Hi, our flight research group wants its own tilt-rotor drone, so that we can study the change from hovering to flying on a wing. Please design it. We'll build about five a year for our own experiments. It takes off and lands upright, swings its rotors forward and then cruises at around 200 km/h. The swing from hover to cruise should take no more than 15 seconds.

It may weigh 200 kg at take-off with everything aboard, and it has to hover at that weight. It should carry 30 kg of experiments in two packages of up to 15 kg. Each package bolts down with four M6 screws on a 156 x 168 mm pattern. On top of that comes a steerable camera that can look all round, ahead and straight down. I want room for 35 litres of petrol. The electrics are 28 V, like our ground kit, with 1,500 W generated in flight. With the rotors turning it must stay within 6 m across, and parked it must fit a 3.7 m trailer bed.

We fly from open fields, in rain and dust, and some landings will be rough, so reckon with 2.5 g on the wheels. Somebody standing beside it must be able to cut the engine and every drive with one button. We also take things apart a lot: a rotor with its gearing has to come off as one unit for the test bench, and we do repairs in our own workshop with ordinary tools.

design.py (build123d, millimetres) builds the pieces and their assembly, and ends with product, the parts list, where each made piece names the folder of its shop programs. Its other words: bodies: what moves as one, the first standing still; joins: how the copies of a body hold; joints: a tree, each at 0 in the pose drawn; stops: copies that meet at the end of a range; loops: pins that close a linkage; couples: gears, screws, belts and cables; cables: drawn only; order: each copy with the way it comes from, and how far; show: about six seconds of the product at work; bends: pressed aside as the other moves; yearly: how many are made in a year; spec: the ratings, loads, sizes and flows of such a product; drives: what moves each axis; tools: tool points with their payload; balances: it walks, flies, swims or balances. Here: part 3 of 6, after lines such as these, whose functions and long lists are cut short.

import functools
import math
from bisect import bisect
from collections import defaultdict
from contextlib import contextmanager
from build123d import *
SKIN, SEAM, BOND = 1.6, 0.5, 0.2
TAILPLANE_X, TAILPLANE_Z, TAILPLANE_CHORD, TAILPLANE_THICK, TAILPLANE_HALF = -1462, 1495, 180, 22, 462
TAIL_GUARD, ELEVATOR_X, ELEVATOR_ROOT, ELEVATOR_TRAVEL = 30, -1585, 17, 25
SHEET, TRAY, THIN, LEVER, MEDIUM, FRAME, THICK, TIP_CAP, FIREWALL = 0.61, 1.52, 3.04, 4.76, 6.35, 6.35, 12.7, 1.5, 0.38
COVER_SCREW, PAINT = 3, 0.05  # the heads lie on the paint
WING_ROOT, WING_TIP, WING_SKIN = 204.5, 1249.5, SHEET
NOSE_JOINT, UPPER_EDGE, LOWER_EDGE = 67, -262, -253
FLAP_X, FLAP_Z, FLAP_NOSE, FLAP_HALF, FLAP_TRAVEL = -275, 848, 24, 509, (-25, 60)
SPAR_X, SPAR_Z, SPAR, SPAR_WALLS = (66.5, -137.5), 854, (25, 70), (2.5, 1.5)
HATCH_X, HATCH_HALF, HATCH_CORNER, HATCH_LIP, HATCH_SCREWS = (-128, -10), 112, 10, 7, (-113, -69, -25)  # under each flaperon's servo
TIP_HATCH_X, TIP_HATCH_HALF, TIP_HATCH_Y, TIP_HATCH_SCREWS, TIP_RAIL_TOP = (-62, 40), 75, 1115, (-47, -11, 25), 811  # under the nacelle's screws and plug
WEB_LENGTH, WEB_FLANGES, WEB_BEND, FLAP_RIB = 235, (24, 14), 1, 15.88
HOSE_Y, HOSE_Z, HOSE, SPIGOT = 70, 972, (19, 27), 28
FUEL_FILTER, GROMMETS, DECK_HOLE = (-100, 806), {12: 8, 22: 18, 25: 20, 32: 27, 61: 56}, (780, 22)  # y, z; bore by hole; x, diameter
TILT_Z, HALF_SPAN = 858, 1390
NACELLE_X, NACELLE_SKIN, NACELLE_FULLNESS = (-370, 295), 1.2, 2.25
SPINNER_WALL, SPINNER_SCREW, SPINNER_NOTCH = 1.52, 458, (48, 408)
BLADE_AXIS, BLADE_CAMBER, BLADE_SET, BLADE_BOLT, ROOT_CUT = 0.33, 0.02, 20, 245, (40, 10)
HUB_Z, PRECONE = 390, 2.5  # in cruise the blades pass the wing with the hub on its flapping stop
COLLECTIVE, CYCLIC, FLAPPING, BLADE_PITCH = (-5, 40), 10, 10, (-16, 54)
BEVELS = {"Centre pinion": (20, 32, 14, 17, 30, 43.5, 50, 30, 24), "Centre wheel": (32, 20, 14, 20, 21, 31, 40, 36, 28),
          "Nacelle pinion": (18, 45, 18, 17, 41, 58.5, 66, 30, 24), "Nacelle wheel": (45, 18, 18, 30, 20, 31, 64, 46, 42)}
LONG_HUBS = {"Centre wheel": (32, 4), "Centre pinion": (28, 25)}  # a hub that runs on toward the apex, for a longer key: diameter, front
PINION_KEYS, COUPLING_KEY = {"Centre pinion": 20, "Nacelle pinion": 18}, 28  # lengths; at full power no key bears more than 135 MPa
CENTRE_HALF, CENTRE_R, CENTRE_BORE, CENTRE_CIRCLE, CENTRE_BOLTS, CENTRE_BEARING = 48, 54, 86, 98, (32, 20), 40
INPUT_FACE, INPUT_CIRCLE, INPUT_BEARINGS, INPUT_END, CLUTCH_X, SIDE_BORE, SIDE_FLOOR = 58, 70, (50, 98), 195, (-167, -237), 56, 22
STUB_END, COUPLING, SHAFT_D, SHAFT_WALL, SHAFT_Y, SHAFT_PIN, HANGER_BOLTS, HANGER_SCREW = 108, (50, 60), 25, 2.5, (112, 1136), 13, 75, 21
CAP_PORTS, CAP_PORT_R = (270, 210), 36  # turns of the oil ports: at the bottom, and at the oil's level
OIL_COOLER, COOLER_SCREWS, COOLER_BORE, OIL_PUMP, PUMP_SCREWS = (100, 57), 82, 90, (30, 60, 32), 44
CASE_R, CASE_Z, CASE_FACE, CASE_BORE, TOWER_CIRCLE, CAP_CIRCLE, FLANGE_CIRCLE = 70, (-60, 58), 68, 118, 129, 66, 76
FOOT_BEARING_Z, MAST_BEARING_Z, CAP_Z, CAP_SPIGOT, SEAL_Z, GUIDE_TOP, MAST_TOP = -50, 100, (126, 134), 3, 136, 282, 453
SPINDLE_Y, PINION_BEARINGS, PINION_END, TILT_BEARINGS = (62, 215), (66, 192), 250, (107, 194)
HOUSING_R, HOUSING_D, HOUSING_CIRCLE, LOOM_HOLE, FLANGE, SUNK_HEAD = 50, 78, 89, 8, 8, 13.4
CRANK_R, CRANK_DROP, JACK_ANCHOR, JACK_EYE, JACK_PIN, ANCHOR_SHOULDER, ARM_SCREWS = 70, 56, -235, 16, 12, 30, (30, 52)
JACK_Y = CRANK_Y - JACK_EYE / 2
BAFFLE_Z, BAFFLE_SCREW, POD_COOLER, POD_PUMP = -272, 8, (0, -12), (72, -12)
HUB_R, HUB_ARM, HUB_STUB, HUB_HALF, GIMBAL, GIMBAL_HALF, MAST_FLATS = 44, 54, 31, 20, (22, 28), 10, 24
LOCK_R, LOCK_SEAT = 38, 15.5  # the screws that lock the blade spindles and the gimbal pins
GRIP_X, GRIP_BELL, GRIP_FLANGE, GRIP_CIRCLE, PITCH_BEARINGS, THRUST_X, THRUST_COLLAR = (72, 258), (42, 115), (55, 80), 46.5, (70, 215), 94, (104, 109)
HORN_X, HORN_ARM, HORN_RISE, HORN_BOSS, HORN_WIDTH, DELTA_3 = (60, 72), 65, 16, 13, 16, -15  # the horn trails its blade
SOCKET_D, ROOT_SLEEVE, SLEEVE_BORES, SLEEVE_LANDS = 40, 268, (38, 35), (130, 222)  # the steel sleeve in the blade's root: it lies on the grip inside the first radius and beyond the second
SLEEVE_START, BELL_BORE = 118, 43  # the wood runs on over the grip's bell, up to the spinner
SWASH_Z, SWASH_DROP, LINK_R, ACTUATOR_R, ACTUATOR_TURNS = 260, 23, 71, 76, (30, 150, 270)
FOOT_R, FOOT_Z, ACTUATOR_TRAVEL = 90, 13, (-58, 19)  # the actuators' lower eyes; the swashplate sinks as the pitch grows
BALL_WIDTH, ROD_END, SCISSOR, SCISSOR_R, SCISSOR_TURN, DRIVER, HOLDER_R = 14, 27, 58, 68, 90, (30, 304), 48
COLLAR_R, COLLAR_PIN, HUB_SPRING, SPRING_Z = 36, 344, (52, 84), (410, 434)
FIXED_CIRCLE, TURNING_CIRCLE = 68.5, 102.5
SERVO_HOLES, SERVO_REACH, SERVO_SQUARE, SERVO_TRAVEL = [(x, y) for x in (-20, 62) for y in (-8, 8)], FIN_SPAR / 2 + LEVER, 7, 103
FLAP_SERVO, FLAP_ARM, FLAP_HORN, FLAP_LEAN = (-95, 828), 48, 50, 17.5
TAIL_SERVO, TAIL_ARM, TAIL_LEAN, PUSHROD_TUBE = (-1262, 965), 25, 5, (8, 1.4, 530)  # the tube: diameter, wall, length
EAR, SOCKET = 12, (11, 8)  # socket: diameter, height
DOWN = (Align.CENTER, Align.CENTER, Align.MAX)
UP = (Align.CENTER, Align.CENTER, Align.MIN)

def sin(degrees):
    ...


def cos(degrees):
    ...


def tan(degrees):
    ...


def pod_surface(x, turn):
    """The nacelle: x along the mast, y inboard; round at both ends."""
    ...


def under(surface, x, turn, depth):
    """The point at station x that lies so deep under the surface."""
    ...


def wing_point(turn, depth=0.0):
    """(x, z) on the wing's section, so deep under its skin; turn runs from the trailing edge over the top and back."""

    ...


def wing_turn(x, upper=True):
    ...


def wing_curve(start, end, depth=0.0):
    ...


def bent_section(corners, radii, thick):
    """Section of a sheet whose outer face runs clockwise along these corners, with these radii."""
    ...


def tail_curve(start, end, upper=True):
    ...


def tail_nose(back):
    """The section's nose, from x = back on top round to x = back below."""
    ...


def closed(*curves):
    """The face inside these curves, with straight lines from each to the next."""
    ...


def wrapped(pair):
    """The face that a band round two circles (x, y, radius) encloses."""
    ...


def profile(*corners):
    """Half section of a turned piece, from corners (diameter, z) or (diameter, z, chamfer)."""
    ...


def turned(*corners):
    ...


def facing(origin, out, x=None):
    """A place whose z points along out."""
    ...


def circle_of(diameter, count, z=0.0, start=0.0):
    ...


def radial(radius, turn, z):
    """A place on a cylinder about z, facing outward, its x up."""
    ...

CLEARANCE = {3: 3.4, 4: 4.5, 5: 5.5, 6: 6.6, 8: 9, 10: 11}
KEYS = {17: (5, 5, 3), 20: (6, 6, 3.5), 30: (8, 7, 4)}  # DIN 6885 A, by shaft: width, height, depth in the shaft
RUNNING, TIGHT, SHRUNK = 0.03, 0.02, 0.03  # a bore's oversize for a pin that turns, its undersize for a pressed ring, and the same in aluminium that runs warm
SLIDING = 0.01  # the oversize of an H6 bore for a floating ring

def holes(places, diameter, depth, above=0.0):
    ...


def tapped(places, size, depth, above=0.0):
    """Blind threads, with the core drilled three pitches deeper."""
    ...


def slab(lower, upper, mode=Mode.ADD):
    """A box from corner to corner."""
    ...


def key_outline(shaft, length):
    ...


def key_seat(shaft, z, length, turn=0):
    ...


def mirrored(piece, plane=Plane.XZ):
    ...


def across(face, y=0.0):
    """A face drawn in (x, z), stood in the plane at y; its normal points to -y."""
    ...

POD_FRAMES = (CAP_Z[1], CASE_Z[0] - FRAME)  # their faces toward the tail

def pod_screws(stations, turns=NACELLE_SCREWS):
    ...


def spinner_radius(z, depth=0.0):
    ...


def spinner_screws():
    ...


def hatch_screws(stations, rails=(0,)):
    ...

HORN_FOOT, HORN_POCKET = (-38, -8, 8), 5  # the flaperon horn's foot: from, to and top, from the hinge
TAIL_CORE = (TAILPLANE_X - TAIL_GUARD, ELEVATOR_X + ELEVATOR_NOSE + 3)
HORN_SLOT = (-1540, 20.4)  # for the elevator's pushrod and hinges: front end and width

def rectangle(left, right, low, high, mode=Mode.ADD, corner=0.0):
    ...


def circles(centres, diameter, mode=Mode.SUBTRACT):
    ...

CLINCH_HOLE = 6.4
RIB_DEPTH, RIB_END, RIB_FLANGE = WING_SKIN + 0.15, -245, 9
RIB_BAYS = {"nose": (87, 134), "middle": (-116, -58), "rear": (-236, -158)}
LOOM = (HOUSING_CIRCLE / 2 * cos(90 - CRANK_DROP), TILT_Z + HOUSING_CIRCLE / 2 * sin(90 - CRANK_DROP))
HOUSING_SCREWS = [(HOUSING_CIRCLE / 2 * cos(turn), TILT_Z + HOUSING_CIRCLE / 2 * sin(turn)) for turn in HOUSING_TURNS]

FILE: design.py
def web_bends(k):
    """A channel on the outer face of a spar, its flanges pointing aft under both skins."""
    x = SPAR_X[0] + SPAR[0] / 2 + SHEET + 0.1 if k == 0 else SPAR_X[1] - SPAR[0] / 2 - 0.1
    corners = []
    for station, upper in ((x - WEB_FLANGES[k], True), (x, True), (x, False), (x - WEB_FLANGES[k], False)):
        shift = wing_point(wing_turn(station, upper), WING_SKIN + 0.06).X - station
        corners.append(Vector(station, wing_point(wing_turn(station - shift, upper), WING_SKIN + 0.06).Y))
    return corners, [WEB_BEND + SHEET] * 2


def make_front_web():
    """With the skins, the webs close two cells against twisting, and tie them to the spars."""
    return rib_from(bent_section(*web_bends(0), SHEET), WEB_LENGTH)


def make_rear_web():
    return rib_from(bent_section(*web_bends(1), SHEET), WEB_LENGTH)


def rib_window(aft, fore):
    """The opening between two stations that leaves a rib its flanges."""
    with BuildSketch() as window:
        add(closed(wing_curve(wing_turn(aft - 8), wing_turn(fore + 6), RIB_FLANGE), wing_curve(wing_turn(fore + 6, False), wing_turn(aft - 8, False), RIB_FLANGE)))
        rectangle(aft, fore, 700, 1000, Mode.INTERSECT)
        fillet(window.vertices(), 6)
    return window.sketch


def rib_face(full_chord=False):
    """A rib in (x, z), with the seats for both spars and the hole for the loom."""
    upper, lower = wing_turn(UPPER_EDGE - 1), wing_turn(LOWER_EDGE - 1, False)
    with BuildSketch() as face:
        if full_chord:
            add(closed(wing_curve(0, upper), wing_curve(upper, lower, RIB_DEPTH), wing_curve(lower, 360)))
        else:
            add(closed(wing_curve(wing_turn(RIB_END), wing_turn(RIB_END, False), RIB_DEPTH)))
        with Locations(*[(x, SPAR_Z) for x in SPAR_X]):
            Rectangle(SPAR[0] + 0.3, SPAR[1] + 0.3, mode=Mode.SUBTRACT)
        circles([LOOM], LOOM_HOLE)
        add([rib_window(*RIB_BAYS[bay]) for bay in ("nose", "rear")], mode=Mode.SUBTRACT)
    return face.sketch


def rib_from(face, thick):
    with BuildPart() as rib:
        extrude(across(face), thick / 2, both=True)
    return rib.part


def make_plain_rib():
    with BuildSketch() as face:
        add(rib_face())
        circles([(0, TILT_Z)], 60)
        circles([LOOM], min(GROMMETS))
        circles([(-78, 857)], 72)
    return rib_from(face.sketch, THIN)


def make_servo_rib():
    x, z = FLAP_SERVO
    with BuildSketch() as face:
        add(rib_face())
        circles([(0, TILT_Z)], 32)
        circles([(0, TILT_Z + side * HANGER_BOLTS / 2) for side in (1, -1)], 6)
        circles([(x, z)], 20)
        circles([(x + u, z + v) for u, v in SERVO_HOLES], CLEARANCE[4])
        circles([(-78, 876)], 44)
        circles([LOOM], min(GROMMETS))
    return rib_from(face.sketch, MEDIUM)


def make_spindle_rib():
    """Its notches pass the housing's screws and their driver."""
    with BuildSketch() as face:
        add(rib_face())
        circles([(0, TILT_Z)], HOUSING_D + 0.2)
        for x, z in [*HOUSING_SCREWS, LOOM]:
            add(wrapped([(x, z, 5.5), (x * 0.7, TILT_Z + (z - TILT_Z) * 0.7, 5.5)]), mode=Mode.SUBTRACT)
        add(rib_window(*RIB_BAYS["middle"]), mode=Mode.SUBTRACT)
    return rib_from(face.sketch, MEDIUM)


def end_face():
    """A rib of full chord, which carries a hinge pin of the flaperon."""
    with BuildSketch() as face:
        add(rib_face(True))
        circles([(0, TILT_Z)], HOUSING_D + 0.2)
        add(wrapped([(*LOOM, LOOM_HOLE / 2 + 0.5), (0, TILT_Z, LOOM_HOLE / 2 + 0.5)]), mode=Mode.SUBTRACT)  # the loom comes out with the nacelle
        add(rib_window(*RIB_BAYS["middle"]), mode=Mode.SUBTRACT)
        circles([(FLAP_X, FLAP_Z)], 8 - TIGHT)
        add(wrapped([(FLAP_X - 32, FLAP_Z - 3, 11), (FLAP_X - 54, FLAP_Z - 5, 5)]), mode=Mode.SUBTRACT)
    return face.sketch


def make_root_rib():
    return rib_from(end_face(), MEDIUM)


def make_end_rib():
    """At the tip; the nacelle's housing is screwed to it."""
    with BuildSketch() as face:
        add(end_face())
        circles(HOUSING_SCREWS, CLEARANCE[5])
    return rib_from(face.sketch, THICK)


def hatch_rail(aft, fore, top, screws):
    with BuildSketch() as face:
        add(closed(wing_curve(wing_turn(RIB_END), wing_turn(RIB_END, False), RIB_DEPTH)))
        rectangle(aft, fore, 700, top, Mode.INTERSECT)
    with BuildPart() as rail:
        add(rib_from(face.sketch, FRAME))
        holes(hatch_screws(screws), COVER_SCREW, 25)
    return rail.part


def make_hatch_rail():
    """Bonded between the rear spar and the lower skin, at each side of the hatch."""
    return hatch_rail(SPAR_X[1] - SPAR[0] / 2, HATCH_X[1] + 25, SPAR_Z - SPAR[1] / 2 - 0.1, HATCH_SCREWS)


def make_tip_rail():
    """Bonded on the lower skin, at each side of the tip's hatch."""
    return hatch_rail(TIP_HATCH_X[0] - 25, TIP_HATCH_X[1] + 14, TIP_RAIL_TOP, TIP_HATCH_SCREWS)


def make_wing_tip_cap():
    with BuildSketch() as face:
        add(closed(wing_curve(0, 360)))
        circles([(0, TILT_Z)], 2 * HOUSING_R + 0.6)
    return rib_from(face.sketch, TIP_CAP)


# ---------------------------------------------------------------- control runs

def lever(length, hub):
    """A flat lever along x with an eye for a clevis pin."""
    with BuildSketch() as face:
        add(wrapped([(0, 0, hub), (length, 0, 6)]))
        circles([(length, 0)], 5 + RUNNING)
    return face.sketch


def servo_arm(length):
    with BuildPart() as arm:
        with BuildSketch():
            add(lever(length, 9))
            Rectangle(SERVO_SQUARE + 0.1, SERVO_SQUARE + 0.1, mode=Mode.SUBTRACT)
        extrude(amount=LEVER / 2, both=True)
    return arm.part


def make_flaperon_arm():
    return servo_arm(FLAP_ARM)


def make_elevator_arm():
    return servo_arm(TAIL_ARM)


FLAP_EYE = (-FLAP_HORN * sin(FLAP_LEAN), -FLAP_HORN * cos(FLAP_LEAN))  # from the hinge


def make_flaperon_horn():
    aft, fore, top = HORN_FOOT
    with BuildSketch() as face:
        rectangle(aft, fore, -25, top)
        add(wrapped([((aft + fore) / 2, -25, 13), (*FLAP_EYE, 6)]))
        circles([FLAP_EYE], 5 + RUNNING)
    return rib_from(face.sketch, LEVER)


ELEVATOR_SHAFT = (8, 2 * (ELEVATOR_ROOT + 45))


def make_elevator_shaft():
    with BuildPart() as shaft:
        diameter, length = ELEVATOR_SHAFT
        revolve(profile((0, -length / 2), (diameter, -length / 2, 0.5), (diameter, length / 2, 0.5), (0, length / 2)))
        holes([radial(diameter / 2, 90, 0)], 2, diameter)
    return shaft.part


def make_pushrod_tube():
    """Keeps the elevator's long rod from buckling."""
    diameter, wall, length = PUSHROD_TUBE
    return make_ring(diameter - 2 * wall, diameter, length)


def make_elevator_horn():
    with BuildPart() as horn:
        with BuildSketch():
            add(lever(TAIL_ARM, 7))
            circles([(0, 0)], ELEVATOR_SHAFT[0] + RUNNING)
        extrude(amount=LEVER / 2, both=True)
        holes([facing((0, 8, 0), (0, 1, 0))], 2 - TIGHT, 16)
    return horn.part


def make_elevator_hinge():
    """Bonded in the tailplane's slot; x from the hinge line."""
    with BuildSketch() as face:
        add(wrapped([(0, 0, 7.5), (HORN_SLOT[0] - ELEVATOR_X - 12, 0, 7.5)]))
        circles([(0, 0)], ELEVATOR_SHAFT[0] + RUNNING)
    return rib_from(face.sketch, THIN)


def make_tailplane_tip():
    """Closes the tailplane and carries the elevator's outer pin."""
    edge = TAILPLANE_X - TAILPLANE_CHORD
    with BuildSketch() as face:
        add(closed(tail_curve(edge, TAIL_CORE[0] - 8), tail_nose(TAIL_CORE[0]), tail_curve(TAIL_CORE[0] - 8, edge, False)))
        circles([(ELEVATOR_X, 0)], 4 + RUNNING)
    return rib_from(face.sketch, THIN)


# ---------------------------------------------------------------- centre gearbox and wing shafts
# The flanges take liquid sealant, which is not drawn

CASE_SCREWS = [facing((CENTRE_R, u * CENTRE_BOLTS[0], v * CENTRE_BOLTS[1]), (1, 0, 0)) for u in (1, -1) for v in (1, -1)]
INPUT = facing((0, 0, 0), (-1, 0, 0), (0, 0, 1))  # the input shaft's axis, in the centre case


def make_centre_case():
    """Its origin is where the two shafts cross."""
    with BuildPart() as case:
        with BuildSketch(Plane.XZ):
            rectangle(-INPUT_FACE, CENTRE_R, -CENTRE_R, CENTRE_R, corner=28)
            circles([(0, 0)], CENTRE_BORE)
        extrude(amount=CENTRE_HALF, both=True)
        holes([INPUT * Pos(0, 0, INPUT_FACE)], SIDE_BORE, INPUT_FACE - SIDE_FLOOR)
        tapped([INPUT * place for place in circle_of(INPUT_CIRCLE, 4, INPUT_FACE, 45)], 5, 11)
        for side in (1, -1):
            tapped([facing((0, 0, 0), (0, side, 0), (1, 0, 0)) * place for place in circle_of(CENTRE_CIRCLE, 6, CENTRE_HALF)], 5, 10.5)
        tapped(CASE_SCREWS, 6, 10.5)
        holes([Pos(0, 0, CENTRE_R)], 10, 14)
    return case.part


OIL_PORTS = [Rot(0, 0, turn) * Pos(CAP_PORT_R, 0, CENTRE_HALF + 7) for turn in CAP_PORTS]


def make_centre_cap():
    """Carries a bearing of the cross shaft and its seal; z from the middle of the case."""
    face, seat, bore = CENTRE_HALF, CENTRE_BEARING, 47 - SHRUNK
    with BuildPart() as cap:
        revolve(profile((bore, seat, 0.5), (58, seat, 0.5), (58, face - 4), (CENTRE_BORE - 0.07, face - 4, 0.5), (CENTRE_BORE - 0.07, face), (2 * CENTRE_R, face, 0.5), (2 * CENTRE_R, face + 7, 0.5), (56, face + 7), (56, seat + 24, 2),
                        (35, seat + 24, 0.5), (35, seat + 17), (31, seat + 17), (31, seat + 14), (bore, seat + 14)))
        holes(circle_of(CENTRE_CIRCLE, 6, face + 7), CLEARANCE[5], 7)
        holes(OIL_PORTS, 10, 11)
    return cap.part


CENTRE_HUB = LONG_HUBS["Centre wheel"][1]
CENTRE_KEYS = [((CENTRE_HUB + CENTRE_BEARING) / 2, 32), (STUB_END - 15, 22), (15 - STUB_END, 22)]  # middle, length


def make_centre_shaft():
    with BuildPart() as shaft:
        revolve(profile((0, -STUB_END), (20, -STUB_END, 1), (20, -CENTRE_BEARING), (26, -CENTRE_BEARING, 0.5), (26, CENTRE_HUB, 0.5), (20, CENTRE_HUB), (20, STUB_END, 1), (0, STUB_END)))
        for z, length in CENTRE_KEYS:
            key_seat(20, z, length)
    return shaft.part


def hub_front(name):
    return LONG_HUBS[name][1] if name in LONG_HUBS else BEVELS[name][4]


def pinion_keys(name, end):
    """Middle, length and turn of the two keys under the pinion, and of the two under the coupling."""
    seats = (hub_front(name) + 2.5 + PINION_KEYS[name] / 2, PINION_KEYS[name]), (end - 3 - COUPLING_KEY / 2, COUPLING_KEY)
    return [(*seat, turn) for seat in seats for turn in (0, 180)]


def pinion_shaft(name, bearings, end):
    """Carries a pinion on its inner end and a coupling on its outer; z from the apex of the gears."""
    front, (first, second) = hub_front(name) + 1, bearings
    clip = second + 12
    with BuildPart() as shaft:
        revolve(profile((0, front + 18), (5, front + 18), (5, front + 15), (6, front + 15), (6, front), (17, front, 0.8), (17, first + 12), (22, first + 12, 0.5), (22, second, 0.5), (17, second), (17, clip), (16.2, clip), (16.2, clip + 1.1),
                        (17, clip + 1.1), (17, end, 1), (0, end)))
        for key in pinion_keys(name, end):
            key_seat(17, *key)
    return shaft.part


def make_input_shaft():
    return pinion_shaft("Centre pinion", INPUT_BEARINGS, INPUT_END)


def make_input_housing():
    first, second = INPUT_BEARINGS
    face, end = INPUT_FACE, second + 24
    bore = 40 - SHRUNK
    with BuildPart() as housing:
        revolve(profile((bore, first, 0.5), (SIDE_BORE - 0.03, first, 0.5), (SIDE_BORE - 0.03, face), (82, face, 0.5), (82, face + FLANGE, 0.5), (52, face + FLANGE), (52, end, 1), (bore, end, 0.5), (bore, second), (34, second), (34, first + 12), (bore, first + 12)))
        holes(circle_of(INPUT_CIRCLE, 4, face + FLANGE, 45), CLEARANCE[5], FLANGE)
    return housing.part


def make_wing_shaft():
    length = SHAFT_Y[1] - SHAFT_Y[0]
    with BuildPart() as shaft:
        with BuildSketch():
            Circle(SHAFT_D / 2)
            Circle(SHAFT_D / 2 - SHAFT_WALL, mode=Mode.SUBTRACT)
        extrude(amount=length)
        holes([radial(SHAFT_D / 2, 90, z) for z in (SHAFT_PIN, length - SHAFT_PIN)], 6 - TIGHT, SHAFT_D)
    return shaft.part


# ---------------------------------------------------------------- nacelle gearbox
# z runs up the mast from the tilt axis, y toward the wing.

INBOARD = facing((0, 0, 0), (0, 1, 0), (0, 0, 1))  # the tilt axis, in the nacelle
POT_FLOOR, POT_BOTTOM, ACTUATOR_SEAT, FOOT_SEAT = 12, 6, ACTUATOR_R - BALL_WIDTH / 2, FOOT_R - BALL_WIDTH / 2
LUG_TOP = 2 * FOOT_Z - POT_BOTTOM
SPINDLE_SCREWS = circle_of(FLANGE_CIRCLE, 6, CASE_FACE, 30)
ARM_PLACES = [facing((side * ARM_SCREWS[0], ARM_SCREWS[1], CASE_Z[0]), (0, 0, -1)) for side in (1, -1)]
# The ports toward +x lie low both in hover and in cruise: the pump draws from the sump and feeds the pot there. Toward -x the sump has the filler plug and the pot the breather.
SUMP_PORTS, POT_PORTS = [[radial(reach, turn, z) for turn in (0, 180)] for reach, z in ((36, -28), (CASE_FACE, 34))]

def pot_plan(lugs=()):
    """The pot round the wheel, with a pad for the spindle's flange, flats for the ports, and lugs at these turns."""
    x, y = CASE_R * cos(53), CASE_R * sin(53)
    with BuildSketch() as plan:
        Circle(CASE_R)
        for turn in lugs:
            with Locations(Rot(0, 0, turn)):
                rectangle(0, FOOT_SEAT, -7, 7)
        if lugs:
            fillet(plan.vertices().filter_by(lambda v: abs(math.hypot(v.X, v.Y) - CASE_R) < 0.01 and abs(v.Y) > 1), 8.5)
        Polygon((x, y), (26, CASE_FACE), (-26, CASE_FACE), (-x, y), align=None)
        for turn in (0, 90, 180):
            with Locations(Rot(0, 0, turn)):
                rectangle(CASE_FACE, CASE_FACE + 10, -18, 18, Mode.SUBTRACT)
    return plan.face()


def make_nacelle_case():
    low, high = CASE_Z
    with BuildPart() as case:
        extrude(Pos(0, 0, POT_BOTTOM) * pot_plan(), high - POT_BOTTOM, dir=(0, 0, 1))
        extrude(Pos(0, 0, POT_BOTTOM) * pot_plan(ACTUATOR_TURNS), LUG_TOP - POT_BOTTOM, dir=(0, 0, 1))
        with BuildSketch(Plane.XY.offset(low)) as sump:
            Polygon((-36, -24), (-18, -36), (18, -36), (36, -24), (36, 20), (46, 36), (46, CASE_FACE), (-46, CASE_FACE), (-46, 36), (-36, 20), align=None)
            fillet(sump.vertices().filter_by(lambda v: v.Y < CASE_FACE), 10)
        extrude(amount=POT_BOTTOM - low)
        holes([Pos(0, 0, high)], CASE_BORE, high - POT_FLOOR)
        holes([Pos(0, 0, POT_FLOOR)], 50, POT_FLOOR - FOOT_BEARING_Z - 12)
        holes([Pos(0, 0, POT_FLOOR)], 47 + SLIDING, POT_FLOOR - FOOT_BEARING_Z)
        holes([Pos(0, 0, FOOT_BEARING_Z)], 38, 2)
        holes([INBOARD * Pos(0, 0, CASE_FACE)], SIDE_BORE, CASE_FACE - SIDE_FLOOR)
        flange = [INBOARD * place for place in SPINDLE_SCREWS]
        tapped([place for place in flange if place.position.Z < POT_FLOOR], 6, 13)
        holes([place for place in flange if place.position.Z > POT_FLOOR], 6, 18)  # into the oil: their screws take sealant
        tapped(circle_of(TOWER_CIRCLE, 6, high), 5, 10)
        tapped(ARM_PLACES, 8, 16)
        tapped([radial(FOOT_SEAT, turn, FOOT_Z) for turn in ACTUATOR_TURNS], 5, 13)
        holes(SUMP_PORTS + POT_PORTS, 10, 13)
    return case.part


def make_tilt_spindle():
    """The nacelle turns on it, and the drive runs through it."""
    (start, end), face, (first, second) = SPINDLE_Y, CASE_FACE, PINION_BEARINGS
    bore = 40 - SHRUNK
    with BuildPart() as spindle:
        revolve(profile((bore, start, 0.5), (SIDE_BORE - 0.03, start, 0.5), (SIDE_BORE - 0.03, face), (92, face, 0.5), (92, face + FLANGE, 0.5), (60, face + FLANGE), (60, TILT_BEARINGS[0], 0.5), (55, TILT_BEARINGS[0]), (55, end, 1.5),
                        (bore, end, 0.5), (bore, second), (34, second), (34, first + 12), (bore, first + 12)))
        with Locations(*[place * Pos(0, 0, FLANGE) for place in SPINDLE_SCREWS]):
            CounterSinkHole(CLEARANCE[6] / 2, SUNK_HEAD / 2, FLANGE, 90)
    return spindle.part


def make_pinion_shaft():
    return pinion_shaft("Nacelle pinion", PINION_BEARINGS, PINION_END)


RIB_FACE = HALF_SPAN - WING_TIP


def make_spindle_housing():
    """Carries the tilt bearings in the wing; its x points to the crank pin."""
    (first, second), bore = TILT_BEARINGS, 72 - TIGHT
    with BuildPart() as housing:
        revolve(profile((bore, first, 0.5), (2 * HOUSING_R, first, 0.5), (2 * HOUSING_R, RIB_FACE, 0.5), (HOUSING_D, RIB_FACE), (HOUSING_D, second + 9, 0.8),
                        (bore, second + 9, 0.5), (bore, second), (67, second), (67, first + 9), (bore, first + 9)))
        holes(circle_of(HOUSING_CIRCLE, 6, RIB_FACE), CLEARANCE[5], RIB_FACE - first)
        holes(circle_of(HOUSING_CIRCLE, 2, RIB_FACE, 90), LOOM_HOLE, RIB_FACE - first)
    return housing.part


CRANK_SEAT = JACK_PIN - 0.03


def make_tilt_crank():
    """Stands still with the wing; the jack pushes on its pin."""
    with BuildPart() as crank:
        with BuildSketch():
            add(wrapped([(0, 0, HOUSING_R + 3), (CRANK_R, 0, 13)]))
            circles([(0, 0)], 66)
            circles([(CRANK_R, 0)], CRANK_SEAT)
            circles(circle_of(HOUSING_CIRCLE, 6), 5)
            circles(circle_of(HOUSING_CIRCLE, 2, start=90), LOOM_HOLE)
        extrude(amount=THICK)
    return crank.part


def make_crank_pin():
    """Pressed through the crank up to its head; the jack's eye lies below z = 0."""
    clip, head = -JACK_EYE - 0.1, THICK + 2.5
    return turned((0, clip - 3.5), (JACK_PIN, clip - 3.5, 0.8), (JACK_PIN, clip - 1.1), (11.5, clip - 1.1), (11.5, clip), (JACK_PIN, clip), (JACK_PIN, THICK), (18, THICK), (18, head, 0.5), (0, head))


ARM_TOP, ARM_FOOT, ARM_WEB = CASE_Z[0] - FRAME, 12, (42, 62)
ANCHOR_HEAD = JACK_Y + JACK_EYE / 2 + 0.2
BAFFLE_SCREWS = [facing((side * BAFFLE_SCREW, sum(ARM_WEB) / 2, BAFFLE_Z), (0, 0, -1)) for side in (1, -1)]


def make_jack_arm():
    """Anchors the tilt jack in the nacelle's tail, and carries the baffle."""
    (x, y), (outer, inner), face = ARM_SCREWS, ARM_WEB, JACK_Y - JACK_EYE / 2
    with BuildPart() as arm:
        with BuildSketch(Plane.XZ.offset(-inner)) as web:
            rectangle(-x - 10, x + 10, ARM_TOP - ARM_FOOT, ARM_TOP)
            Polygon((-19, ARM_TOP - ARM_FOOT), (-14, JACK_ANCHOR), (-14, BAFFLE_Z), (14, BAFFLE_Z), (14, JACK_ANCHOR), (19, ARM_TOP - ARM_FOOT), align=None)
            fillet(web.vertices().filter_by(lambda v: abs(abs(v.X) - 19) < 0.01), 3.5)
        extrude(amount=inner - outer)
        with Locations(facing((0, face, JACK_ANCHOR), (0, 1, 0))):
            Cylinder(12, face - inner, align=DOWN)
        holes([facing((0, face, JACK_ANCHOR), (0, 1, 0))], JACK_PIN, face - ANCHOR_HEAD + ANCHOR_SHOULDER)  # the screw's shoulder takes the bending
        holes([facing((0, face, JACK_ANCHOR), (0, 1, 0))], 10, face - outer)
        holes([place * Pos(0, 0, FRAME + ARM_FOOT) for place in ARM_PLACES], CLEARANCE[8], ARM_FOOT)
        tapped(BAFFLE_SCREWS, 4, 10)
    return arm.part


def make_mast_tower():
    face, seat, top = CASE_Z[1], MAST_BEARING_Z, CAP_Z[0] + CAP_SPIGOT - 0.3  # the cap nips the bearings and stays clear of the tower
    with BuildPart() as tower:
        revolve(profile((108, face - 4, 0.5), (CASE_BORE - 0.05, face - 4, 0.5), (CASE_BORE - 0.05, face), (2 * CASE_FACE + 3, face, 0.5), (2 * CASE_FACE + 3, face + FLANGE, 0.5), (116, face + FLANGE), (78, seat - 4), (78, top, 0.5),
                        (55 - TIGHT, top, 0.5), (55 - TIGHT, seat), (48, seat), (48, seat - 7), (68, seat - 7), (108, face + 2)))
        holes(circle_of(TOWER_CIRCLE, 6, face + FLANGE), CLEARANCE[5], FLANGE)
        tapped(circle_of(CAP_CIRCLE, 6, top), 4, 12.5)
    return tower.part


def make_mast_cap():
    """Its spigot centres it and nips the mast's bearings; it carries the seal and guides the swashplate."""
    low, high = CAP_Z
    with BuildPart() as cap:
        revolve(profile((48, low, 0.5), (54.95, low, 0.5), (54.95, low + CAP_SPIGOT), (78, low + CAP_SPIGOT, 0.5), (78, high, 0.5), (54, high), (54, high + 22, 1), (39.95, high + 22), (39.95, GUIDE_TOP, 1), (32, GUIDE_TOP, 0.5), (32, SEAL_Z + 7), (40, SEAL_Z + 7), (40, SEAL_Z, 0.5), (48, SEAL_Z)))
        holes(circle_of(CAP_CIRCLE, 6, high), CLEARANCE[4], high - low)
    return cap.part


WHEEL_FRONT, WHEEL_BACK = BEVELS["Nacelle wheel"][4], BEVELS["Nacelle wheel"][6]
FLATS_Z, MAST_KEY = (HUB_Z - 16, HUB_Z + 16), ((WHEEL_FRONT + WHEEL_BACK) / 2, 40)


def make_mast():
    """Its x points to the first blade."""
    foot, nut, cap, top = FOOT_BEARING_Z, WHEEL_FRONT - 8, CAP_Z[1], SPRING_Z[1]
    with BuildPart() as mast:
        revolve(profile((14, foot), (25, foot, 1), (25, foot + 12), (27, foot + 12, 0.5), (27, nut), (30, nut, 1), (30, WHEEL_BACK), (36, WHEEL_BACK, 0.5), (36, MAST_BEARING_Z, 0.5), (30, MAST_BEARING_Z), (30, cap, 0.5), (28, cap),
                        (28, FLATS_Z[1], 1), (24, FLATS_Z[1]), (24, top, 0.5), (20, top), (20, MAST_TOP, 1), (14, MAST_TOP)))
        key_seat(30, *MAST_KEY)
        for side in (1, -1):
            slab((side * MAST_FLATS / 2, -20, FLATS_Z[0]), (side * 20, 20, FLATS_Z[1]), Mode.SUBTRACT)
        holes([radial(20, 0, HUB_Z)], 10 - TIGHT, 40)
        holes([radial(20, 0, COLLAR_PIN)], 6 - TIGHT, 40)
    return mast.part


def pod_face(station, spokes):
    """A nacelle frame's rim and spokes, in the nacelle's (x, y)."""

    def outline(depth):
        points = [min((under(pod_surface, x, turn, depth) for x in (station, station + FRAME)), key=lambda p: math.hypot(p.Y, p.Z)) for turn in range(0, 360, 6)]
        return Face(Wire([Edge.make_spline([(-p.Z, p.Y) for p in points], periodic=True)]))

    with BuildSketch() as rim:
        add(outline(NACELLE_SKIN + BOND))
        add(outline(NACELLE_SKIN + 12.5), mode=Mode.SUBTRACT)
        for turn in spokes:
            with Locations(Rot(0, 0, turn)):
                rectangle(0, 160, -5, 5)
        add(outline(NACELLE_SKIN + BOND), mode=Mode.INTERSECT)
    return rim.sketch


POD = Rot(0, -90, 0)  # from the cowl's axes to the nacelle's
COWL_SIDES = (POD, POD * Rot(180, 0, 0))


def pod_frame(station, face):
    with BuildPart() as frame:
        extrude(Pos(0, 0, station) * face, FRAME, dir=(0, 0, 1))
        tapped([side * place for side in COWL_SIDES for place in pod_screws([station])], COVER_SCREW, 11)
    return frame.part


def make_front_cowl_frame():
    with BuildSketch() as face:
        add(pod_face(POD_FRAMES[0], (68, 112, 208, 332)))
        Circle(40)
        circles([(0, 0)], 54.4)
        circles(circle_of(CAP_CIRCLE, 6), CLEARANCE[4])
    return pod_frame(POD_FRAMES[0], face.sketch)


JUNCTION = (60, 34, 22, -78)  # the nacelle's junction box: length, width, height, y


def junction_screws():
    return [(0, JUNCTION[3] + side * (JUNCTION[0] + EAR) / 2) for side in (1, -1)]


def make_rear_cowl_frame():
    x, y = ARM_SCREWS
    with BuildSketch() as face:
        add(pod_face(POD_FRAMES[1], (8, 172, 270)))
        rectangle(-x - 12, x + 12, -14, y + 12, corner=10)
        circles([(0, 25)], 40)
        circles([(side * x, y) for side in (1, -1)], CLEARANCE[8])
        circles(junction_screws(), 4)
    return pod_frame(POD_FRAMES[1], face.sketch)


def oil_screws(cooler, pump):
    """Places of the screws of an oil cooler and its pump, in the plane of the plate that they stand on."""
    return [*(Pos(*cooler) * place for place in GridLocations(COOLER_SCREWS, COOLER_SCREWS, 2, 2).local_locations), *(Pos(pump[0], pump[1] + side * PUMP_SCREWS / 2) for side in (1, -1))]


def make_nacelle_baffle():
    """Closes the nacelle's tail, so that the oil cooler's fan draws its air past the gearbox. It has the pump's holes for either side."""
    points = [under(pod_surface, BAFFLE_Z - TRAY, turn, NACELLE_SKIN + 0.5) for turn in range(0, 360, 6)]
    with BuildPart() as baffle:
        with BuildSketch():
            add(Face(Wire([Edge.make_spline([(-p.Z, p.Y) for p in points], periodic=True)])))
            circles([POD_COOLER], COOLER_BORE)
            for side in (1, -1):
                circles(oil_screws(POD_COOLER, (side * POD_PUMP[0], POD_PUMP[1])), CLEARANCE[4])
            circles([(place.position.X, place.position.Y) for place in BAFFLE_SCREWS], CLEARANCE[4])
        extrude(amount=-TRAY)
    return baffle.part


# ---------------------------------------------------------------- swashplate and scissors
# Both rings have their origin at the swashplate's centre and their x toward the scissors.

LUG_TURNS, LINK_TURNS = (60, 180, 300), [turn - 90 - DELTA_3 - SCISSOR_TURN for turn in (0, 120, 240)]
TONGUE, FORK, LINK_END, LINK_SEAT, FORK_SLOT = MEDIUM, 24, 5.5, 13.97, 18


def star(core, reach, width, turns=LUG_TURNS):
    """Plan of a swash ring: three lugs for rod ends, and a fork for the scissors."""
    with BuildSketch() as plan:
        Circle(core)
        for turn in turns:
            with Locations(Rot(0, 0, turn)):
                rectangle(0, reach, -width / 2, width / 2)
        rectangle(0, SCISSOR_R + 6, -FORK / 2, FORK / 2)
        fillet(plan.vertices().filter_by(lambda v: abs(math.hypot(v.X, v.Y) - core) < 0.01), 6.5)
        rectangle(SCISSOR_R - 13, SCISSOR_R + 20, -BALL_WIDTH / 2, BALL_WIDTH / 2, Mode.SUBTRACT, 3.5)
    return plan.sketch


def fork_holes(z):
    holes([facing((SCISSOR_R, FORK / 2, z), (0, 1, 0))], 5.1, FORK)


LUG_HEIGHTS = (-SWASH_DROP - 7, -SWASH_DROP + 7)


def make_fixed_swash_ring():
    low, high = LUG_HEIGHTS
    with BuildPart() as ring:
        revolve(profile((58, high), (80, high), (80, -5, 0.3), (75, -5), (75, 11, 0.5), (62 - TIGHT, 11, 0.5), (62 - TIGHT, -11), (58, -11)))
        extrude(Pos(0, 0, low) * star(40, ACTUATOR_SEAT, 14), high - low)
        holes([Pos(0, 0, high)], 58, high - low)
        tapped([radial(ACTUATOR_SEAT, turn, -SWASH_DROP) for turn in LUG_TURNS], 5, 13)
        fork_holes(-SWASH_DROP)
        tapped(circle_of(FIXED_CIRCLE, 6, 11), 3, 8)
    return ring.part


def make_ball_retainer():
    """Holds the swashplate's ball and the inner ring of its bearing."""
    with BuildPart() as ring:
        revolve(profile((75.1, 5, 0.3), (80, 5, 0.3), (80, 14, 0.5), (58, 14, 0.5), (58, 11), (75.1, 11)))
        holes(circle_of(FIXED_CIRCLE, 6, 14), CLEARANCE[3], 3)
    return ring.part


def make_right_swash_ring():
    """The ring that turns with the right rotor."""
    with BuildPart() as ring:
        extrude(Pos(0, 0, -8) * star(55, LINK_R - BALL_WIDTH / 2, 14, LINK_TURNS), 13)
        holes([Pos(0, 0, 5)], 95 - TIGHT, 10)
        holes([Pos(0, 0, 5)], 88, 13)
        tapped([radial(LINK_R - BALL_WIDTH / 2, turn, 0) for turn in LINK_TURNS], 5, 12.5)
        fork_holes(0)
        holes(circle_of(TURNING_CIRCLE, 6, 5, 30), 3, 13)
    return ring.part


def make_left_swash_ring():
    return mirrored(make_right_swash_ring())


def make_bearing_retainer():
    with BuildPart() as ring:
        with BuildSketch():
            Circle(55.5)
            circles([(0, 0)], 88)
            circles(circle_of(TURNING_CIRCLE, 6, start=30), CLEARANCE[3])
        extrude(amount=THIN)
    return ring.part


def tongued(core, reach, corner=2.5):
    """Plan of a ring with a tongue for the scissors along x."""
    with BuildSketch() as plan:
        Circle(core)
        rectangle(0, reach, -TONGUE / 2, TONGUE / 2)
        fillet(plan.vertices().filter_by(lambda v: abs(math.hypot(v.X, v.Y) - core) < 0.01 and abs(v.Y) > 1), corner)
    return plan.sketch


SCISSOR_RING_Z = POD_FRAMES[0] + FRAME
HOLDER = (HOLDER_R, SCISSOR_RING_Z + THICK / 2)


def make_scissor_ring():
    with BuildPart() as ring:
        with BuildSketch():
            add(tongued(39, HOLDER_R + 6))
            circles([(0, 0)], 54.4)
            circles(circle_of(CAP_CIRCLE, 6, start=30), CLEARANCE[4])
        extrude(amount=THICK)
        holes([facing((HOLDER_R, TONGUE, THICK / 2), (0, 1, 0))], 5 + RUNNING, 2 * TONGUE)
    return ring.part


COLLAR_TOP = HUB_Z - round((HUB_HALF + COLLAR_R * sin(FLAPPING)) / cos(FLAPPING), 2)


def make_stop_collar():
    """Stops the hub's flapping and drives the swashplate; its x points to the scissors."""
    (reach, pin), flange = DRIVER, COLLAR_TOP - 6
    with BuildPart() as collar:
        with BuildSketch(Plane.XY.offset(flange)):
            Circle(COLLAR_R)
        extrude(amount=6)
        extrude(Pos(0, 0, pin - 6) * tongued(18, reach + 5.5, 8.5), flange - pin + 6)
        holes([Pos(0, 0, COLLAR_TOP)], 28.04, COLLAR_TOP - pin + 6)
        holes([radial(25, 90, COLLAR_PIN)], 6, 50)
        holes([facing((reach, TONGUE, pin), (0, 1, 0))], 5 + RUNNING, 2 * TONGUE)
    return collar.part


def make_scissor_fork():
    with BuildPart() as link:
        with BuildSketch():
            add(wrapped([(0, 0, LINK_END), (SCISSOR, 0, LINK_END)]))
            circles([(0, 0), (SCISSOR, 0)], 5 + RUNNING)
        extrude(amount=8, both=True)
        with BuildSketch(Plane.XZ):
            with Locations((0, 0), (SCISSOR, 0)):
                SlotCenterToCenter(2 * FORK_SLOT, TONGUE + 0.1)
        extrude(amount=LINK_END, both=True, mode=Mode.SUBTRACT)
    return link.part


def make_scissor_link():
    with BuildPart() as link:
        with BuildSketch() as outline:
            add(wrapped([(0, 0, LINK_END), (SCISSOR, 0, LINK_END)]))
            circles([(SCISSOR, 0)], 20, Mode.ADD)
            fillet(outline.vertices().filter_by(lambda corner: SCISSOR / 2 < corner.X < SCISSOR), 4)
            circles([(0, 0)], 5 + RUNNING)
            circles([(SCISSOR, 0)], LINK_SEAT)
        extrude(amount=TONGUE / 2, both=True)
    return link.part


# ---------------------------------------------------------------- rotor head

ARMS = [Rot(0, 0, turn) * Rot(0, -PRECONE, 0) for turn in (0, 120, 240)]  # each with its x along a blade
ALONG = facing((0, 0, 0), (1, 0, 0), (0, -1, 0))  # from a blade's axes to those of its turned pieces
SPINDLE_FOOT, SPINDLE_PILOT, STUB_FACE = 34, 52, PITCH_BEARINGS[0] - 1
HUB_LOCKS = [Rot(0, 0, turn) * Pos(LOCK_R, 0, LOCK_SEAT) for turn in (0, 120, 240, 90, 270)]  # the rubber ring covers their heads


def hub_plan():
    with BuildSketch() as plan:
        Circle(HUB_R)
        for turn in (0, 120, 240):
            with Locations(Rot(0, 0, turn)):
                rectangle(0, PITCH_BEARINGS[0] + 2, -17, 17)
        fillet(plan.vertices().filter_by(lambda v: abs(math.hypot(v.X, v.Y) - HUB_R) < 0.01), 8.5)
        RectangleRounded(2 * GIMBAL[0] + 6, 2 * GIMBAL[1] + 0.2, 8.5, mode=Mode.SUBTRACT)
    return plan.face()


def make_rotor_hub():
    with BuildPart() as hub:
        extrude(hub_plan(), HUB_HALF, both=True)
        ends = [arm * ALONG * Pos(0, 0, HUB_ARM) for arm in ARMS]
        with Locations(*ends):
            Box(40, 50, 30, align=UP, mode=Mode.SUBTRACT)
            Cylinder(HUB_STUB / 2, STUB_FACE - HUB_ARM, align=UP)  # takes the blade's bending from the spindle
            Cylinder(12.5, PITCH_BEARINGS[0] - HUB_ARM, align=UP)
        holes([arm * ALONG * Pos(0, 0, PITCH_BEARINGS[0]) for arm in ARMS], 20, PITCH_BEARINGS[0] - SPINDLE_PILOT)
        holes(ends, 14, HUB_ARM - 22, 2)
        holes([radial(HUB_R, 90, 0)], 10 - TIGHT, 2 * HUB_R + 5, 5)
        holes(HUB_LOCKS, 7.5, 0, HUB_HALF - LOCK_SEAT)
        holes(HUB_LOCKS, CLEARANCE[4], LOCK_SEAT)
        holes(HUB_LOCKS, 4, LOCK_SEAT + HUB_HALF)
    return hub.part


def make_cardan_ring():
    x, y = GIMBAL
    with BuildPart() as ring:
        with BuildSketch():
            RectangleRounded(2 * x, 2 * y, 11)
            RectangleRounded(MAST_FLATS + 0.1, 34, 4.5, mode=Mode.SUBTRACT)
        extrude(amount=GIMBAL_HALF, both=True)
        holes([radial(y, turn, 0) for turn in (0, 90)], 12 - TIGHT, 2 * y)
    return ring.part


GIMBAL_PIN = (GIMBAL[1] - 8, HUB_R + 4)


def make_gimbal_pin():
    """Pressed into the hub and locked by a cross screw; a puller takes its head. z from the middle of the hub."""
    tip, head = GIMBAL_PIN
    with BuildPart() as pin:
        revolve(profile((0, tip), (10, tip, 0.5), (10, head), (13, head), (13, head + 3, 0.5), (0, head + 3)))
        holes([radial(5, 0, LOCK_R)], CLEARANCE[4], 10)
    return pin.part


SPINDLE_CLIP, SPINDLE_END, SPINDLE_HEXAGON = PITCH_BEARINGS[1] + 14, PITCH_BEARINGS[1] + 17, (13, 8)


def make_blade_spindle():
    """Tightened to 40 kN against the floor of its seat in the hub, so that the thread takes no bending; its shoulder is lapped until the hole for the lock screw lines up."""
    (collar, back), (flats, length) = THRUST_COLLAR, SPINDLE_HEXAGON
    with BuildPart() as spindle:
        revolve(profile((0, SPINDLE_FOOT), (14, SPINDLE_FOOT, 1), (14, SPINDLE_PILOT - 3), (11.8, SPINDLE_PILOT - 3), (11.8, SPINDLE_PILOT), (20, SPINDLE_PILOT, 0.3), (20, collar), (34, collar, 0.5), (34, back, 0.5),
                        (22, back), (19, back + 8), (19, PITCH_BEARINGS[1]), (17, PITCH_BEARINGS[1]), (17, SPINDLE_CLIP), (16.2, SPINDLE_CLIP), (16.2, SPINDLE_CLIP + 1.1), (17, SPINDLE_CLIP + 1.1),
                        (17, SPINDLE_END, 0.4), (0, SPINDLE_END)))
        with BuildSketch(Plane.XY.offset(SPINDLE_END)):
            RegularPolygon(flats / 2, 6, major_radius=False)
        extrude(amount=length)
        holes([radial(7, 90, LOCK_R)], 5, 14)
    return spindle.part


GRIP_SEATS, GRIP_BORES = [bore - 0.1 for bore in SLEEVE_BORES], (37 - TIGHT, 30 - TIGHT)
HORN_TURN = -HORN_RISE - BLADE_SET  # from the blade's trailing edge, upward
HORN_SCREWS = circle_of(GRIP_CIRCLE, 10, start=18)
HORN_BALL = round(HORN_ARM * tan(-DELTA_3), 1)  # the link's ball, along the blade
HORN_EYE = HORN_BALL + BALL_WIDTH / 2


def make_blade_grip():
    """Turns on the spindle, inside the blade's root, and is packed with grease between its two sealed bearings; its x points to the trailing edge."""
    (start, end), (flange, neck), (bell, waist), (near, far), (large, small) = GRIP_X, GRIP_FLANGE, GRIP_BELL, GRIP_SEATS, GRIP_BORES
    floor, seat = THRUST_COLLAR[1] + 0.3, PITCH_BEARINGS[1]
    with BuildPart() as grip:
        revolve(profile((large, start, 0.5), (flange, start, 0.5), (flange, neck, 0.5), (bell, neck), (bell, waist, 1.5), (near, waist), (near, SLEEVE_LANDS[0]), (far, SLEEVE_LANDS[0] + 4), (far, end, 1),
                        (small, end, 0.5), (small, seat), (28, seat), (28, floor), (large, floor)))
        holes([Pos(0, 0, neck) * place for place in HORN_SCREWS], 4, neck - start)
        holes([radial(far / 2, 90, BLADE_BOLT)], 8, far)
    return grip.part


THRUST_RING = 6


def make_thrust_ring():
    """Centres and backs the thrust bearing, and takes the blade's pull from the outer ring of the needle bearing behind it."""
    return turned((29, 0), (36.8, 0, 0.3), (36.8, THRUST_RING + 2.5), (35 - TIGHT, THRUST_RING + 2.5, 0.4), (35 - TIGHT, THRUST_RING), (21, THRUST_RING), (21, 0.5), (29, 0.5))


def make_root_sleeve():
    """Bonded in the blade; takes its pull of 28 kN from the wood to the bolt."""
    root, outside, (near, far) = SLEEVE_START, SOCKET_D - 0.1, SLEEVE_BORES
    with BuildPart() as sleeve:
        revolve(profile((near, root, 0.3), (outside, root), (outside, ROOT_SLEEVE, 0.5), (far, ROOT_SLEEVE), (far, SLEEVE_LANDS[1]), (near, SLEEVE_LANDS[1] - 4)))
        holes([radial(outside / 2, 90, BLADE_BOLT)], 8, outside)
    return sleeve.part


def horn_plan():
    """Seen along the blade."""
    with BuildSketch() as plan:
        Circle(GRIP_FLANGE[0] / 2)
        add(wrapped([(0, 0, HORN_WIDTH / 2), (HORN_ARM, 0, HORN_WIDTH / 2)]))
        fillet(plan.vertices().filter_by(lambda v: 0 < v.X < HORN_ARM / 2), 8.5)
    return plan.face()


def horn_side():
    """Seen across the arm, which sweeps back toward the mast."""
    (back, face), ring, tip, boss = HORN_X, GRIP_FLANGE[0] / 2, HORN_ARM + HORN_WIDTH / 2 + 1, HORN_EYE + HORN_BOSS
    with BuildSketch() as side:
        Polygon((-ring - 1, face), (-ring - 1, back), (ring + 4, back), (HORN_ARM - 11, HORN_EYE), (tip, HORN_EYE), (tip, boss), (HORN_ARM - 10, boss), (ring + 8, face), align=None)
        fillet([side.vertices().sort_by_distance(corner)[0] for corner in ((ring + 4, back, 0), (HORN_ARM - 10, boss, 0))], 8.5)
    return Plane.XZ.location * side.face()


def make_pitch_horn():
    """Closes the grip and holds it on its bearings; its x points along the arm."""
    back, face = HORN_X
    with BuildPart() as horn:
        extrude(Pos(0, 0, HORN_EYE) * horn_plan(), face - HORN_EYE, dir=(0, 0, 1))
        extrude(horn_side(), GRIP_FLANGE[0], both=True, mode=Mode.INTERSECT)
        holes([Pos(0, 0, face)], HUB_STUB + 1, face - back)
        holes([Pos(0, 0, face)], 37.05, face - PITCH_BEARINGS[0])
        holes([Pos(0, 0, face) * place for place in HORN_SCREWS], CLEARANCE[4], face - back)
        holes([Pos(HORN_ARM, 0, HORN_EYE + HORN_BOSS)], 5.1, HORN_BOSS)
    return horn.part


SUPPORT_Z = (SPINNER_SCREW - 12, SPINNER_SCREW + 5)


def make_spinner_support():
    """Also presses the rubber ring that centres the hub. The tapped holes in its rim take the washers that balance the rotor."""
    seat, (web, top), (bore, cup) = SPRING_Z[1], SUPPORT_Z, HUB_SPRING
    low, high = [round(2 * spinner_radius(z, SPINNER_WALL + 0.05), 1) for z in SUPPORT_Z]
    with BuildPart() as support:
        revolve(profile((20.05, seat), (44, seat), (44, seat - 3, 0.3), (bore - 0.2, seat - 3, 0.5), (bore - 0.2, seat), (cup, seat, 0.5), (cup, web), (low, web, 0.5), (high, top, 0.5), (high - 17, top, 0.5),
                        (high - 17, web + 3), (cup - 6, web + 3, 0.5), (cup - 6, seat + 4), (20.05, seat + 4)))
        holes(spinner_screws(), 4, 16)
        holes(circle_of(high - 8, 6, top), 4, top - web)
    return support.part


# ---------------------------------------------------------------- standard parts

def sockets(places):
    """Keyed round sockets, or hose nipples, on a bought unit."""
    with Locations(*[place * Pos(0, 0, -1) for place in places]):
        Cylinder(SOCKET[0] / 2, SOCKET[1] + 1, align=UP)


def beads(mouths, diameter):
    """DIN 71550 beads behind these mouths: a clipped hose can't blow off over them."""
    for mouth in mouths:
        add(mouth * turned((0, -6), (diameter - 0.2, -6), (diameter + 1, -5), (diameter + 1, -4), (diameter - 0.2, -1), (0, -1)))


def spigots(places):
    """For the coolant's hoses."""
    with Locations(*[place * Pos(0, 0, -3) for place in places]):
        Cylinder(HOSE[0] / 2, SPIGOT + 3, align=UP)
    beads([place * Pos(0, 0, SPIGOT) for place in places], HOSE[0])
    holes([place * Pos(0, 0, SPIGOT) for place in places], HOSE[0] - 3, SPIGOT + 6)


def make_ring(bore, outside, width):
    return turned((bore, 0), (outside, 0), (outside, width), (bore, width))


def screw(size, length, head, key, socket):
    """A shank under a head given by its corners, with a hexagon socket."""
    tip = min(0.12 * size, 0.6)
    with BuildPart() as part:
        revolve(profile((0, -length), (size, -length, tip), *head))
        with BuildSketch(Plane.XY.offset(head[-1][1])):
            RegularPolygon(key / 2, 6, major_radius=False)
        extrude(amount=-socket, mode=Mode.SUBTRACT)
    return part.part


def make_cap_screw(size, length):
    head, key = {3: (5.5, 2.5), 4: (7, 3), 5: (8.5, 4), 6: (10, 5), 8: (13, 6), 12: (18, 10)}[size]
    return screw(size, length, [(size, 0), (head, 0), (head, size, size / 10), (0, size)], key, 0.55 * size)


def make_button_screw(size, length):
    head, high, key = {3: (5.7, 1.65, 2), 4: (7.6, 2.2, 2.5)}[size]
    return screw(size, length, [(size, 0), (head, 0), (head, 0.15 * high), (0.9 * head, 0.4 * high), (0.42 * head, high), (0, high)], key * 0.85, 0.6 * high)


def make_countersunk_screw(size, length):
    return screw(size, length, [(size, -3.7), (size + 7.4, 0), (0, 0)], 4, 2.6)


def make_sleeve(size, length):
    return make_ring(size + 0.3, size + 2, length)


def make_grommet(bore, hole):
    return turned((bore, -7), (hole - 0.1, -7, 0.5), (hole - 0.1, 0), (hole + 5, 0), (hole + 5, 2, 1), (bore, 2))


FILTER_NIPPLE, FILTER_LENGTH = 18, 50


def make_fuel_filter():
    """A bulkhead filter; z runs aft from the firewall."""
    return turned((4, -FILTER_NIPPLE), (6, -FILTER_NIPPLE), (6, -8), (10, -8, 0.5), (10, 0), (30, 0, 1), (30, FILTER_LENGTH - 10, 3), (6, FILTER_LENGTH - 10), (6, FILTER_LENGTH), (4, FILTER_LENGTH))


def make_hanger_ring():
    with BuildPart() as ring:
        add(turned((SHAFT_D + 0.06, 0, 0.5), (32, 0), (32, 17), (35, 17), (35, HANGER_SCREW + 4, 0.5), (SHAFT_D + 0.06, HANGER_SCREW + 4, 0.5)))
        holes([radial(17.5, 0, HANGER_SCREW)], 4, 6)
    return ring.part


def make_set_screw(size, length):
    return screw(size, length, [(size, 0), (0, 0)], size / 2, 0.39 * length)


SHOULDERS = {8: (6, 11, 13, 5.5, 4), 12: (10, 16, 18, 9, 6)}  # ISO 7379, by shoulder: thread, its length, head, its height, key


def make_shoulder_screw(shoulder, length):
    size, threaded, head, high, key = SHOULDERS[shoulder]
    return screw(size, length + threaded, [(size, -length), (shoulder - 0.02, -length), (shoulder - 0.02, 0), (head, 0), (head, high, 0.8), (0, high)], key, 0.55 * high)


def nut(size, flats, high):
    with BuildPart() as part:
        with BuildSketch():
            RegularPolygon(flats / 2, 6, major_radius=False)
        extrude(amount=high)
        revolve(profile((size, 0), (flats, 0), (flats * 1.16, flats / 13), (flats * 1.16, high - flats / 13), (flats, high), (size, high)), mode=Mode.INTERSECT)
    return part.part


def make_thin_nut(size):
    return nut(size, *{5: (8, 2.5), 10: (16, 5), 20: (30, 10)}[size])


def make_lock_nut(size):
    flats, high = {5: (8, 6.2), 6: (10, 7), 8: (13, 9.2)}[size]
    with BuildPart() as part:
        add(nut(size, flats, 0.74 * high))
        revolve(profile((size, 0.74 * high), (0.94 * flats, 0.74 * high), (0.8 * flats, high), (size, high)))
    return part.part


def make_shaft_nut(size, outside, width):
    """DIN 981."""
    with BuildPart() as part:
        revolve(profile((size, 0), (size + 5, 0), (outside, 2.5), (outside, width), (size, width)))
        with Locations(*circle_of(outside, 4, width / 2, 45)):
            Box(4, 5, width, mode=Mode.SUBTRACT)
    return part.part


def make_rivet(size, grip):
    """As set, with a round head at each end."""
    shank, head, high = size / 2, 0.875 * size, 0.6 * size
    dome = (head**2 + high**2) / 2 / high
    with BuildPart() as rivet:
        with BuildSketch(Plane.XZ):
            with BuildLine():
                Polyline((head, 0), (shank, 0), (shank, -grip), (head, -grip))
                RadiusArc((head, -grip), (0, -grip - high), dome)
                Line((0, -grip - high), (0, high))
                RadiusArc((0, high), (head, 0), dome)
            make_face()
        revolve(axis=Axis.Z)
    return rivet.part


def make_blind_rivet(size, grip):
    """As set."""
    head, high = 1.5 * size, 0.4 * size
    return turned((0, high), (head, high, 0.8), (head, 0), (size, 0), (size, -grip), (head, -grip), (head, -grip - high, 0.8), (0, -grip - high))


def make_insert(size, length):
    return turned((size, -length), (size + 1, -length), (size + 1, 0), (size, 0))


def make_clinch_nut():
    return turned((5, -0.9), (CLINCH_HOLE, -0.9), (CLINCH_HOLE, 0), (8.7, 0), (8.7, 2), (5, 2))


def make_dowel(diameter, length):
    return turned((0, 0), (diameter, 0, diameter / 10), (diameter, length, diameter / 10), (0, length))


def make_threaded_rod(size, length):
    return turned((0, -length), (size, -length, 0.6), (size, 0), (0, 0))


def make_key(shaft, length):
    with BuildPart() as key:
        extrude(key_outline(shaft, length), KEYS[shaft][1])
    return key.part


BEARINGS = {"6005": (25, 47, 12), "6203": (17, 40, 12), "6204": (20, 47, 14), "7006": (30, 55, 13), "61811": (55, 72, 9), "61815": (75, 95, 10),
            "NJ203": (17, 40, 12), "NA4903": (17, 30, 14), "NA4904": (20, 37, 18)}


def make_inner_ring(size):
    bore, outside, width = BEARINGS[size]
    land = bore + 0.32 * (outside - bore)
    return turned((bore, 0, 0.3), (land, 0), (land, width), (bore, width, 0.3))


def make_outer_ring(size):
    bore, outside, width = BEARINGS[size]
    inside = bore + 0.32 * (outside - bore) + 0.4
    return turned((inside, 0), (outside, 0, 0.3), (outside, width, 0.3), (inside, width))


def make_lip_seal(shaft, outside):
    return turned((outside - 3, 0), (outside, 0), (outside, 7), (shaft + 1.5, 7), (shaft, 2), (shaft + 2, 1.5), (shaft + 3.5, 5.5), (outside - 3, 5.5))


CIRCLIPS = {5: (4.8, 7.2, 0.6), 12: (11.5, 15, 1), 17: (16.2, 20.8, 1)}  # DIN 471, by shaft: groove, outside, thickness


def make_circlip(shaft):
    with BuildPart() as clip:
        add(make_ring(*CIRCLIPS[shaft]))
        slab((0, -1, -1), (15, 1, 2), Mode.SUBTRACT)
    return clip.part


def make_scissor_pin():
    return turned((0, -10.5), (5, -10.5, 0.5), (5, -8.75), (4.8, -8.75), (4.8, -8.05), (5, -8.05), (5, 8), (8, 8), (8, 9.6, 0.4), (0, 9.6))


def make_core_plug():
    return turned((0, 3.2), (12.4, 3.2), (12.4, 0), (14.08, 0), (14.08, 4, 0.5), (0, 4))


def make_screw_plug():
    return screw(10, 8, [(10, 0), (14, 0), (14, 3, 0.5), (0, 3)], 5, 5)


def make_breather():
    with BuildPart() as part:
        revolve(profile((3, -8), (10, -8, 0.6), (10, 0), (12, 0), (12, 16, 2), (0, 16), (0, 10), (3, 10)))
        with BuildSketch():
            RegularPolygon(7, 6, major_radius=False)
            Circle(2, mode=Mode.SUBTRACT)
        extrude(amount=6)
    return part.part


NIPPLE = 18


def make_oil_nipple():
    with BuildPart() as part:
        revolve(profile((4, -8), (10, -8, 0.6), (10, 0), (6, 0), (6, NIPPLE - 4), (7, NIPPLE - 4), (5.5, NIPPLE), (4, NIPPLE)))
        with BuildSketch():
            RegularPolygon(6.5, 6, major_radius=False)
            Circle(2, mode=Mode.SUBTRACT)
        extrude(amount=5)
    return part.part


COOLER_SOCKETS = [facing((x, -OIL_COOLER[0] / 2, z), (0, -1, 0)) for x, z in ((30, 41), (-30, 41), (0, 12))]  # oil in, oil out, fan
PUMP_SOCKETS = [Pos(0, y, OIL_PUMP[2]) for y in (20, -20, 0)]  # oil in, oil out, motor
OIL_THREADS = [place * Rot(180, 0, 0) for place in oil_screws((0, 0), (0, 0))]
COOLER_THREADS, PUMP_THREADS = OIL_THREADS[:4], OIL_THREADS[4:]


def make_oil_cooler():
    """Stands on its fan, with the core above."""
    side, height = OIL_COOLER
    with BuildPart() as cooler:
        with BuildSketch():
            RectangleRounded(side, side, 4)
            with GridLocations(1, 9, 1, 9):
                Rectangle(side - 22, 5, mode=Mode.SUBTRACT)
        extrude(amount=height)
        revolve(profile((34, 0), (COOLER_BORE, 0), (COOLER_BORE, 25), (34, 25)), mode=Mode.SUBTRACT)
        holes(COOLER_THREADS, 4, 9)
        sockets(COOLER_SOCKETS)
    return cooler.part


def make_oil_pump():
    with BuildPart() as pump:
        with BuildSketch():
            RectangleRounded(*OIL_PUMP[:2], 6)
        extrude(amount=OIL_PUMP[2])
        holes(PUMP_THREADS, 4, 9)
        sockets(PUMP_SOCKETS)
    return pump.part
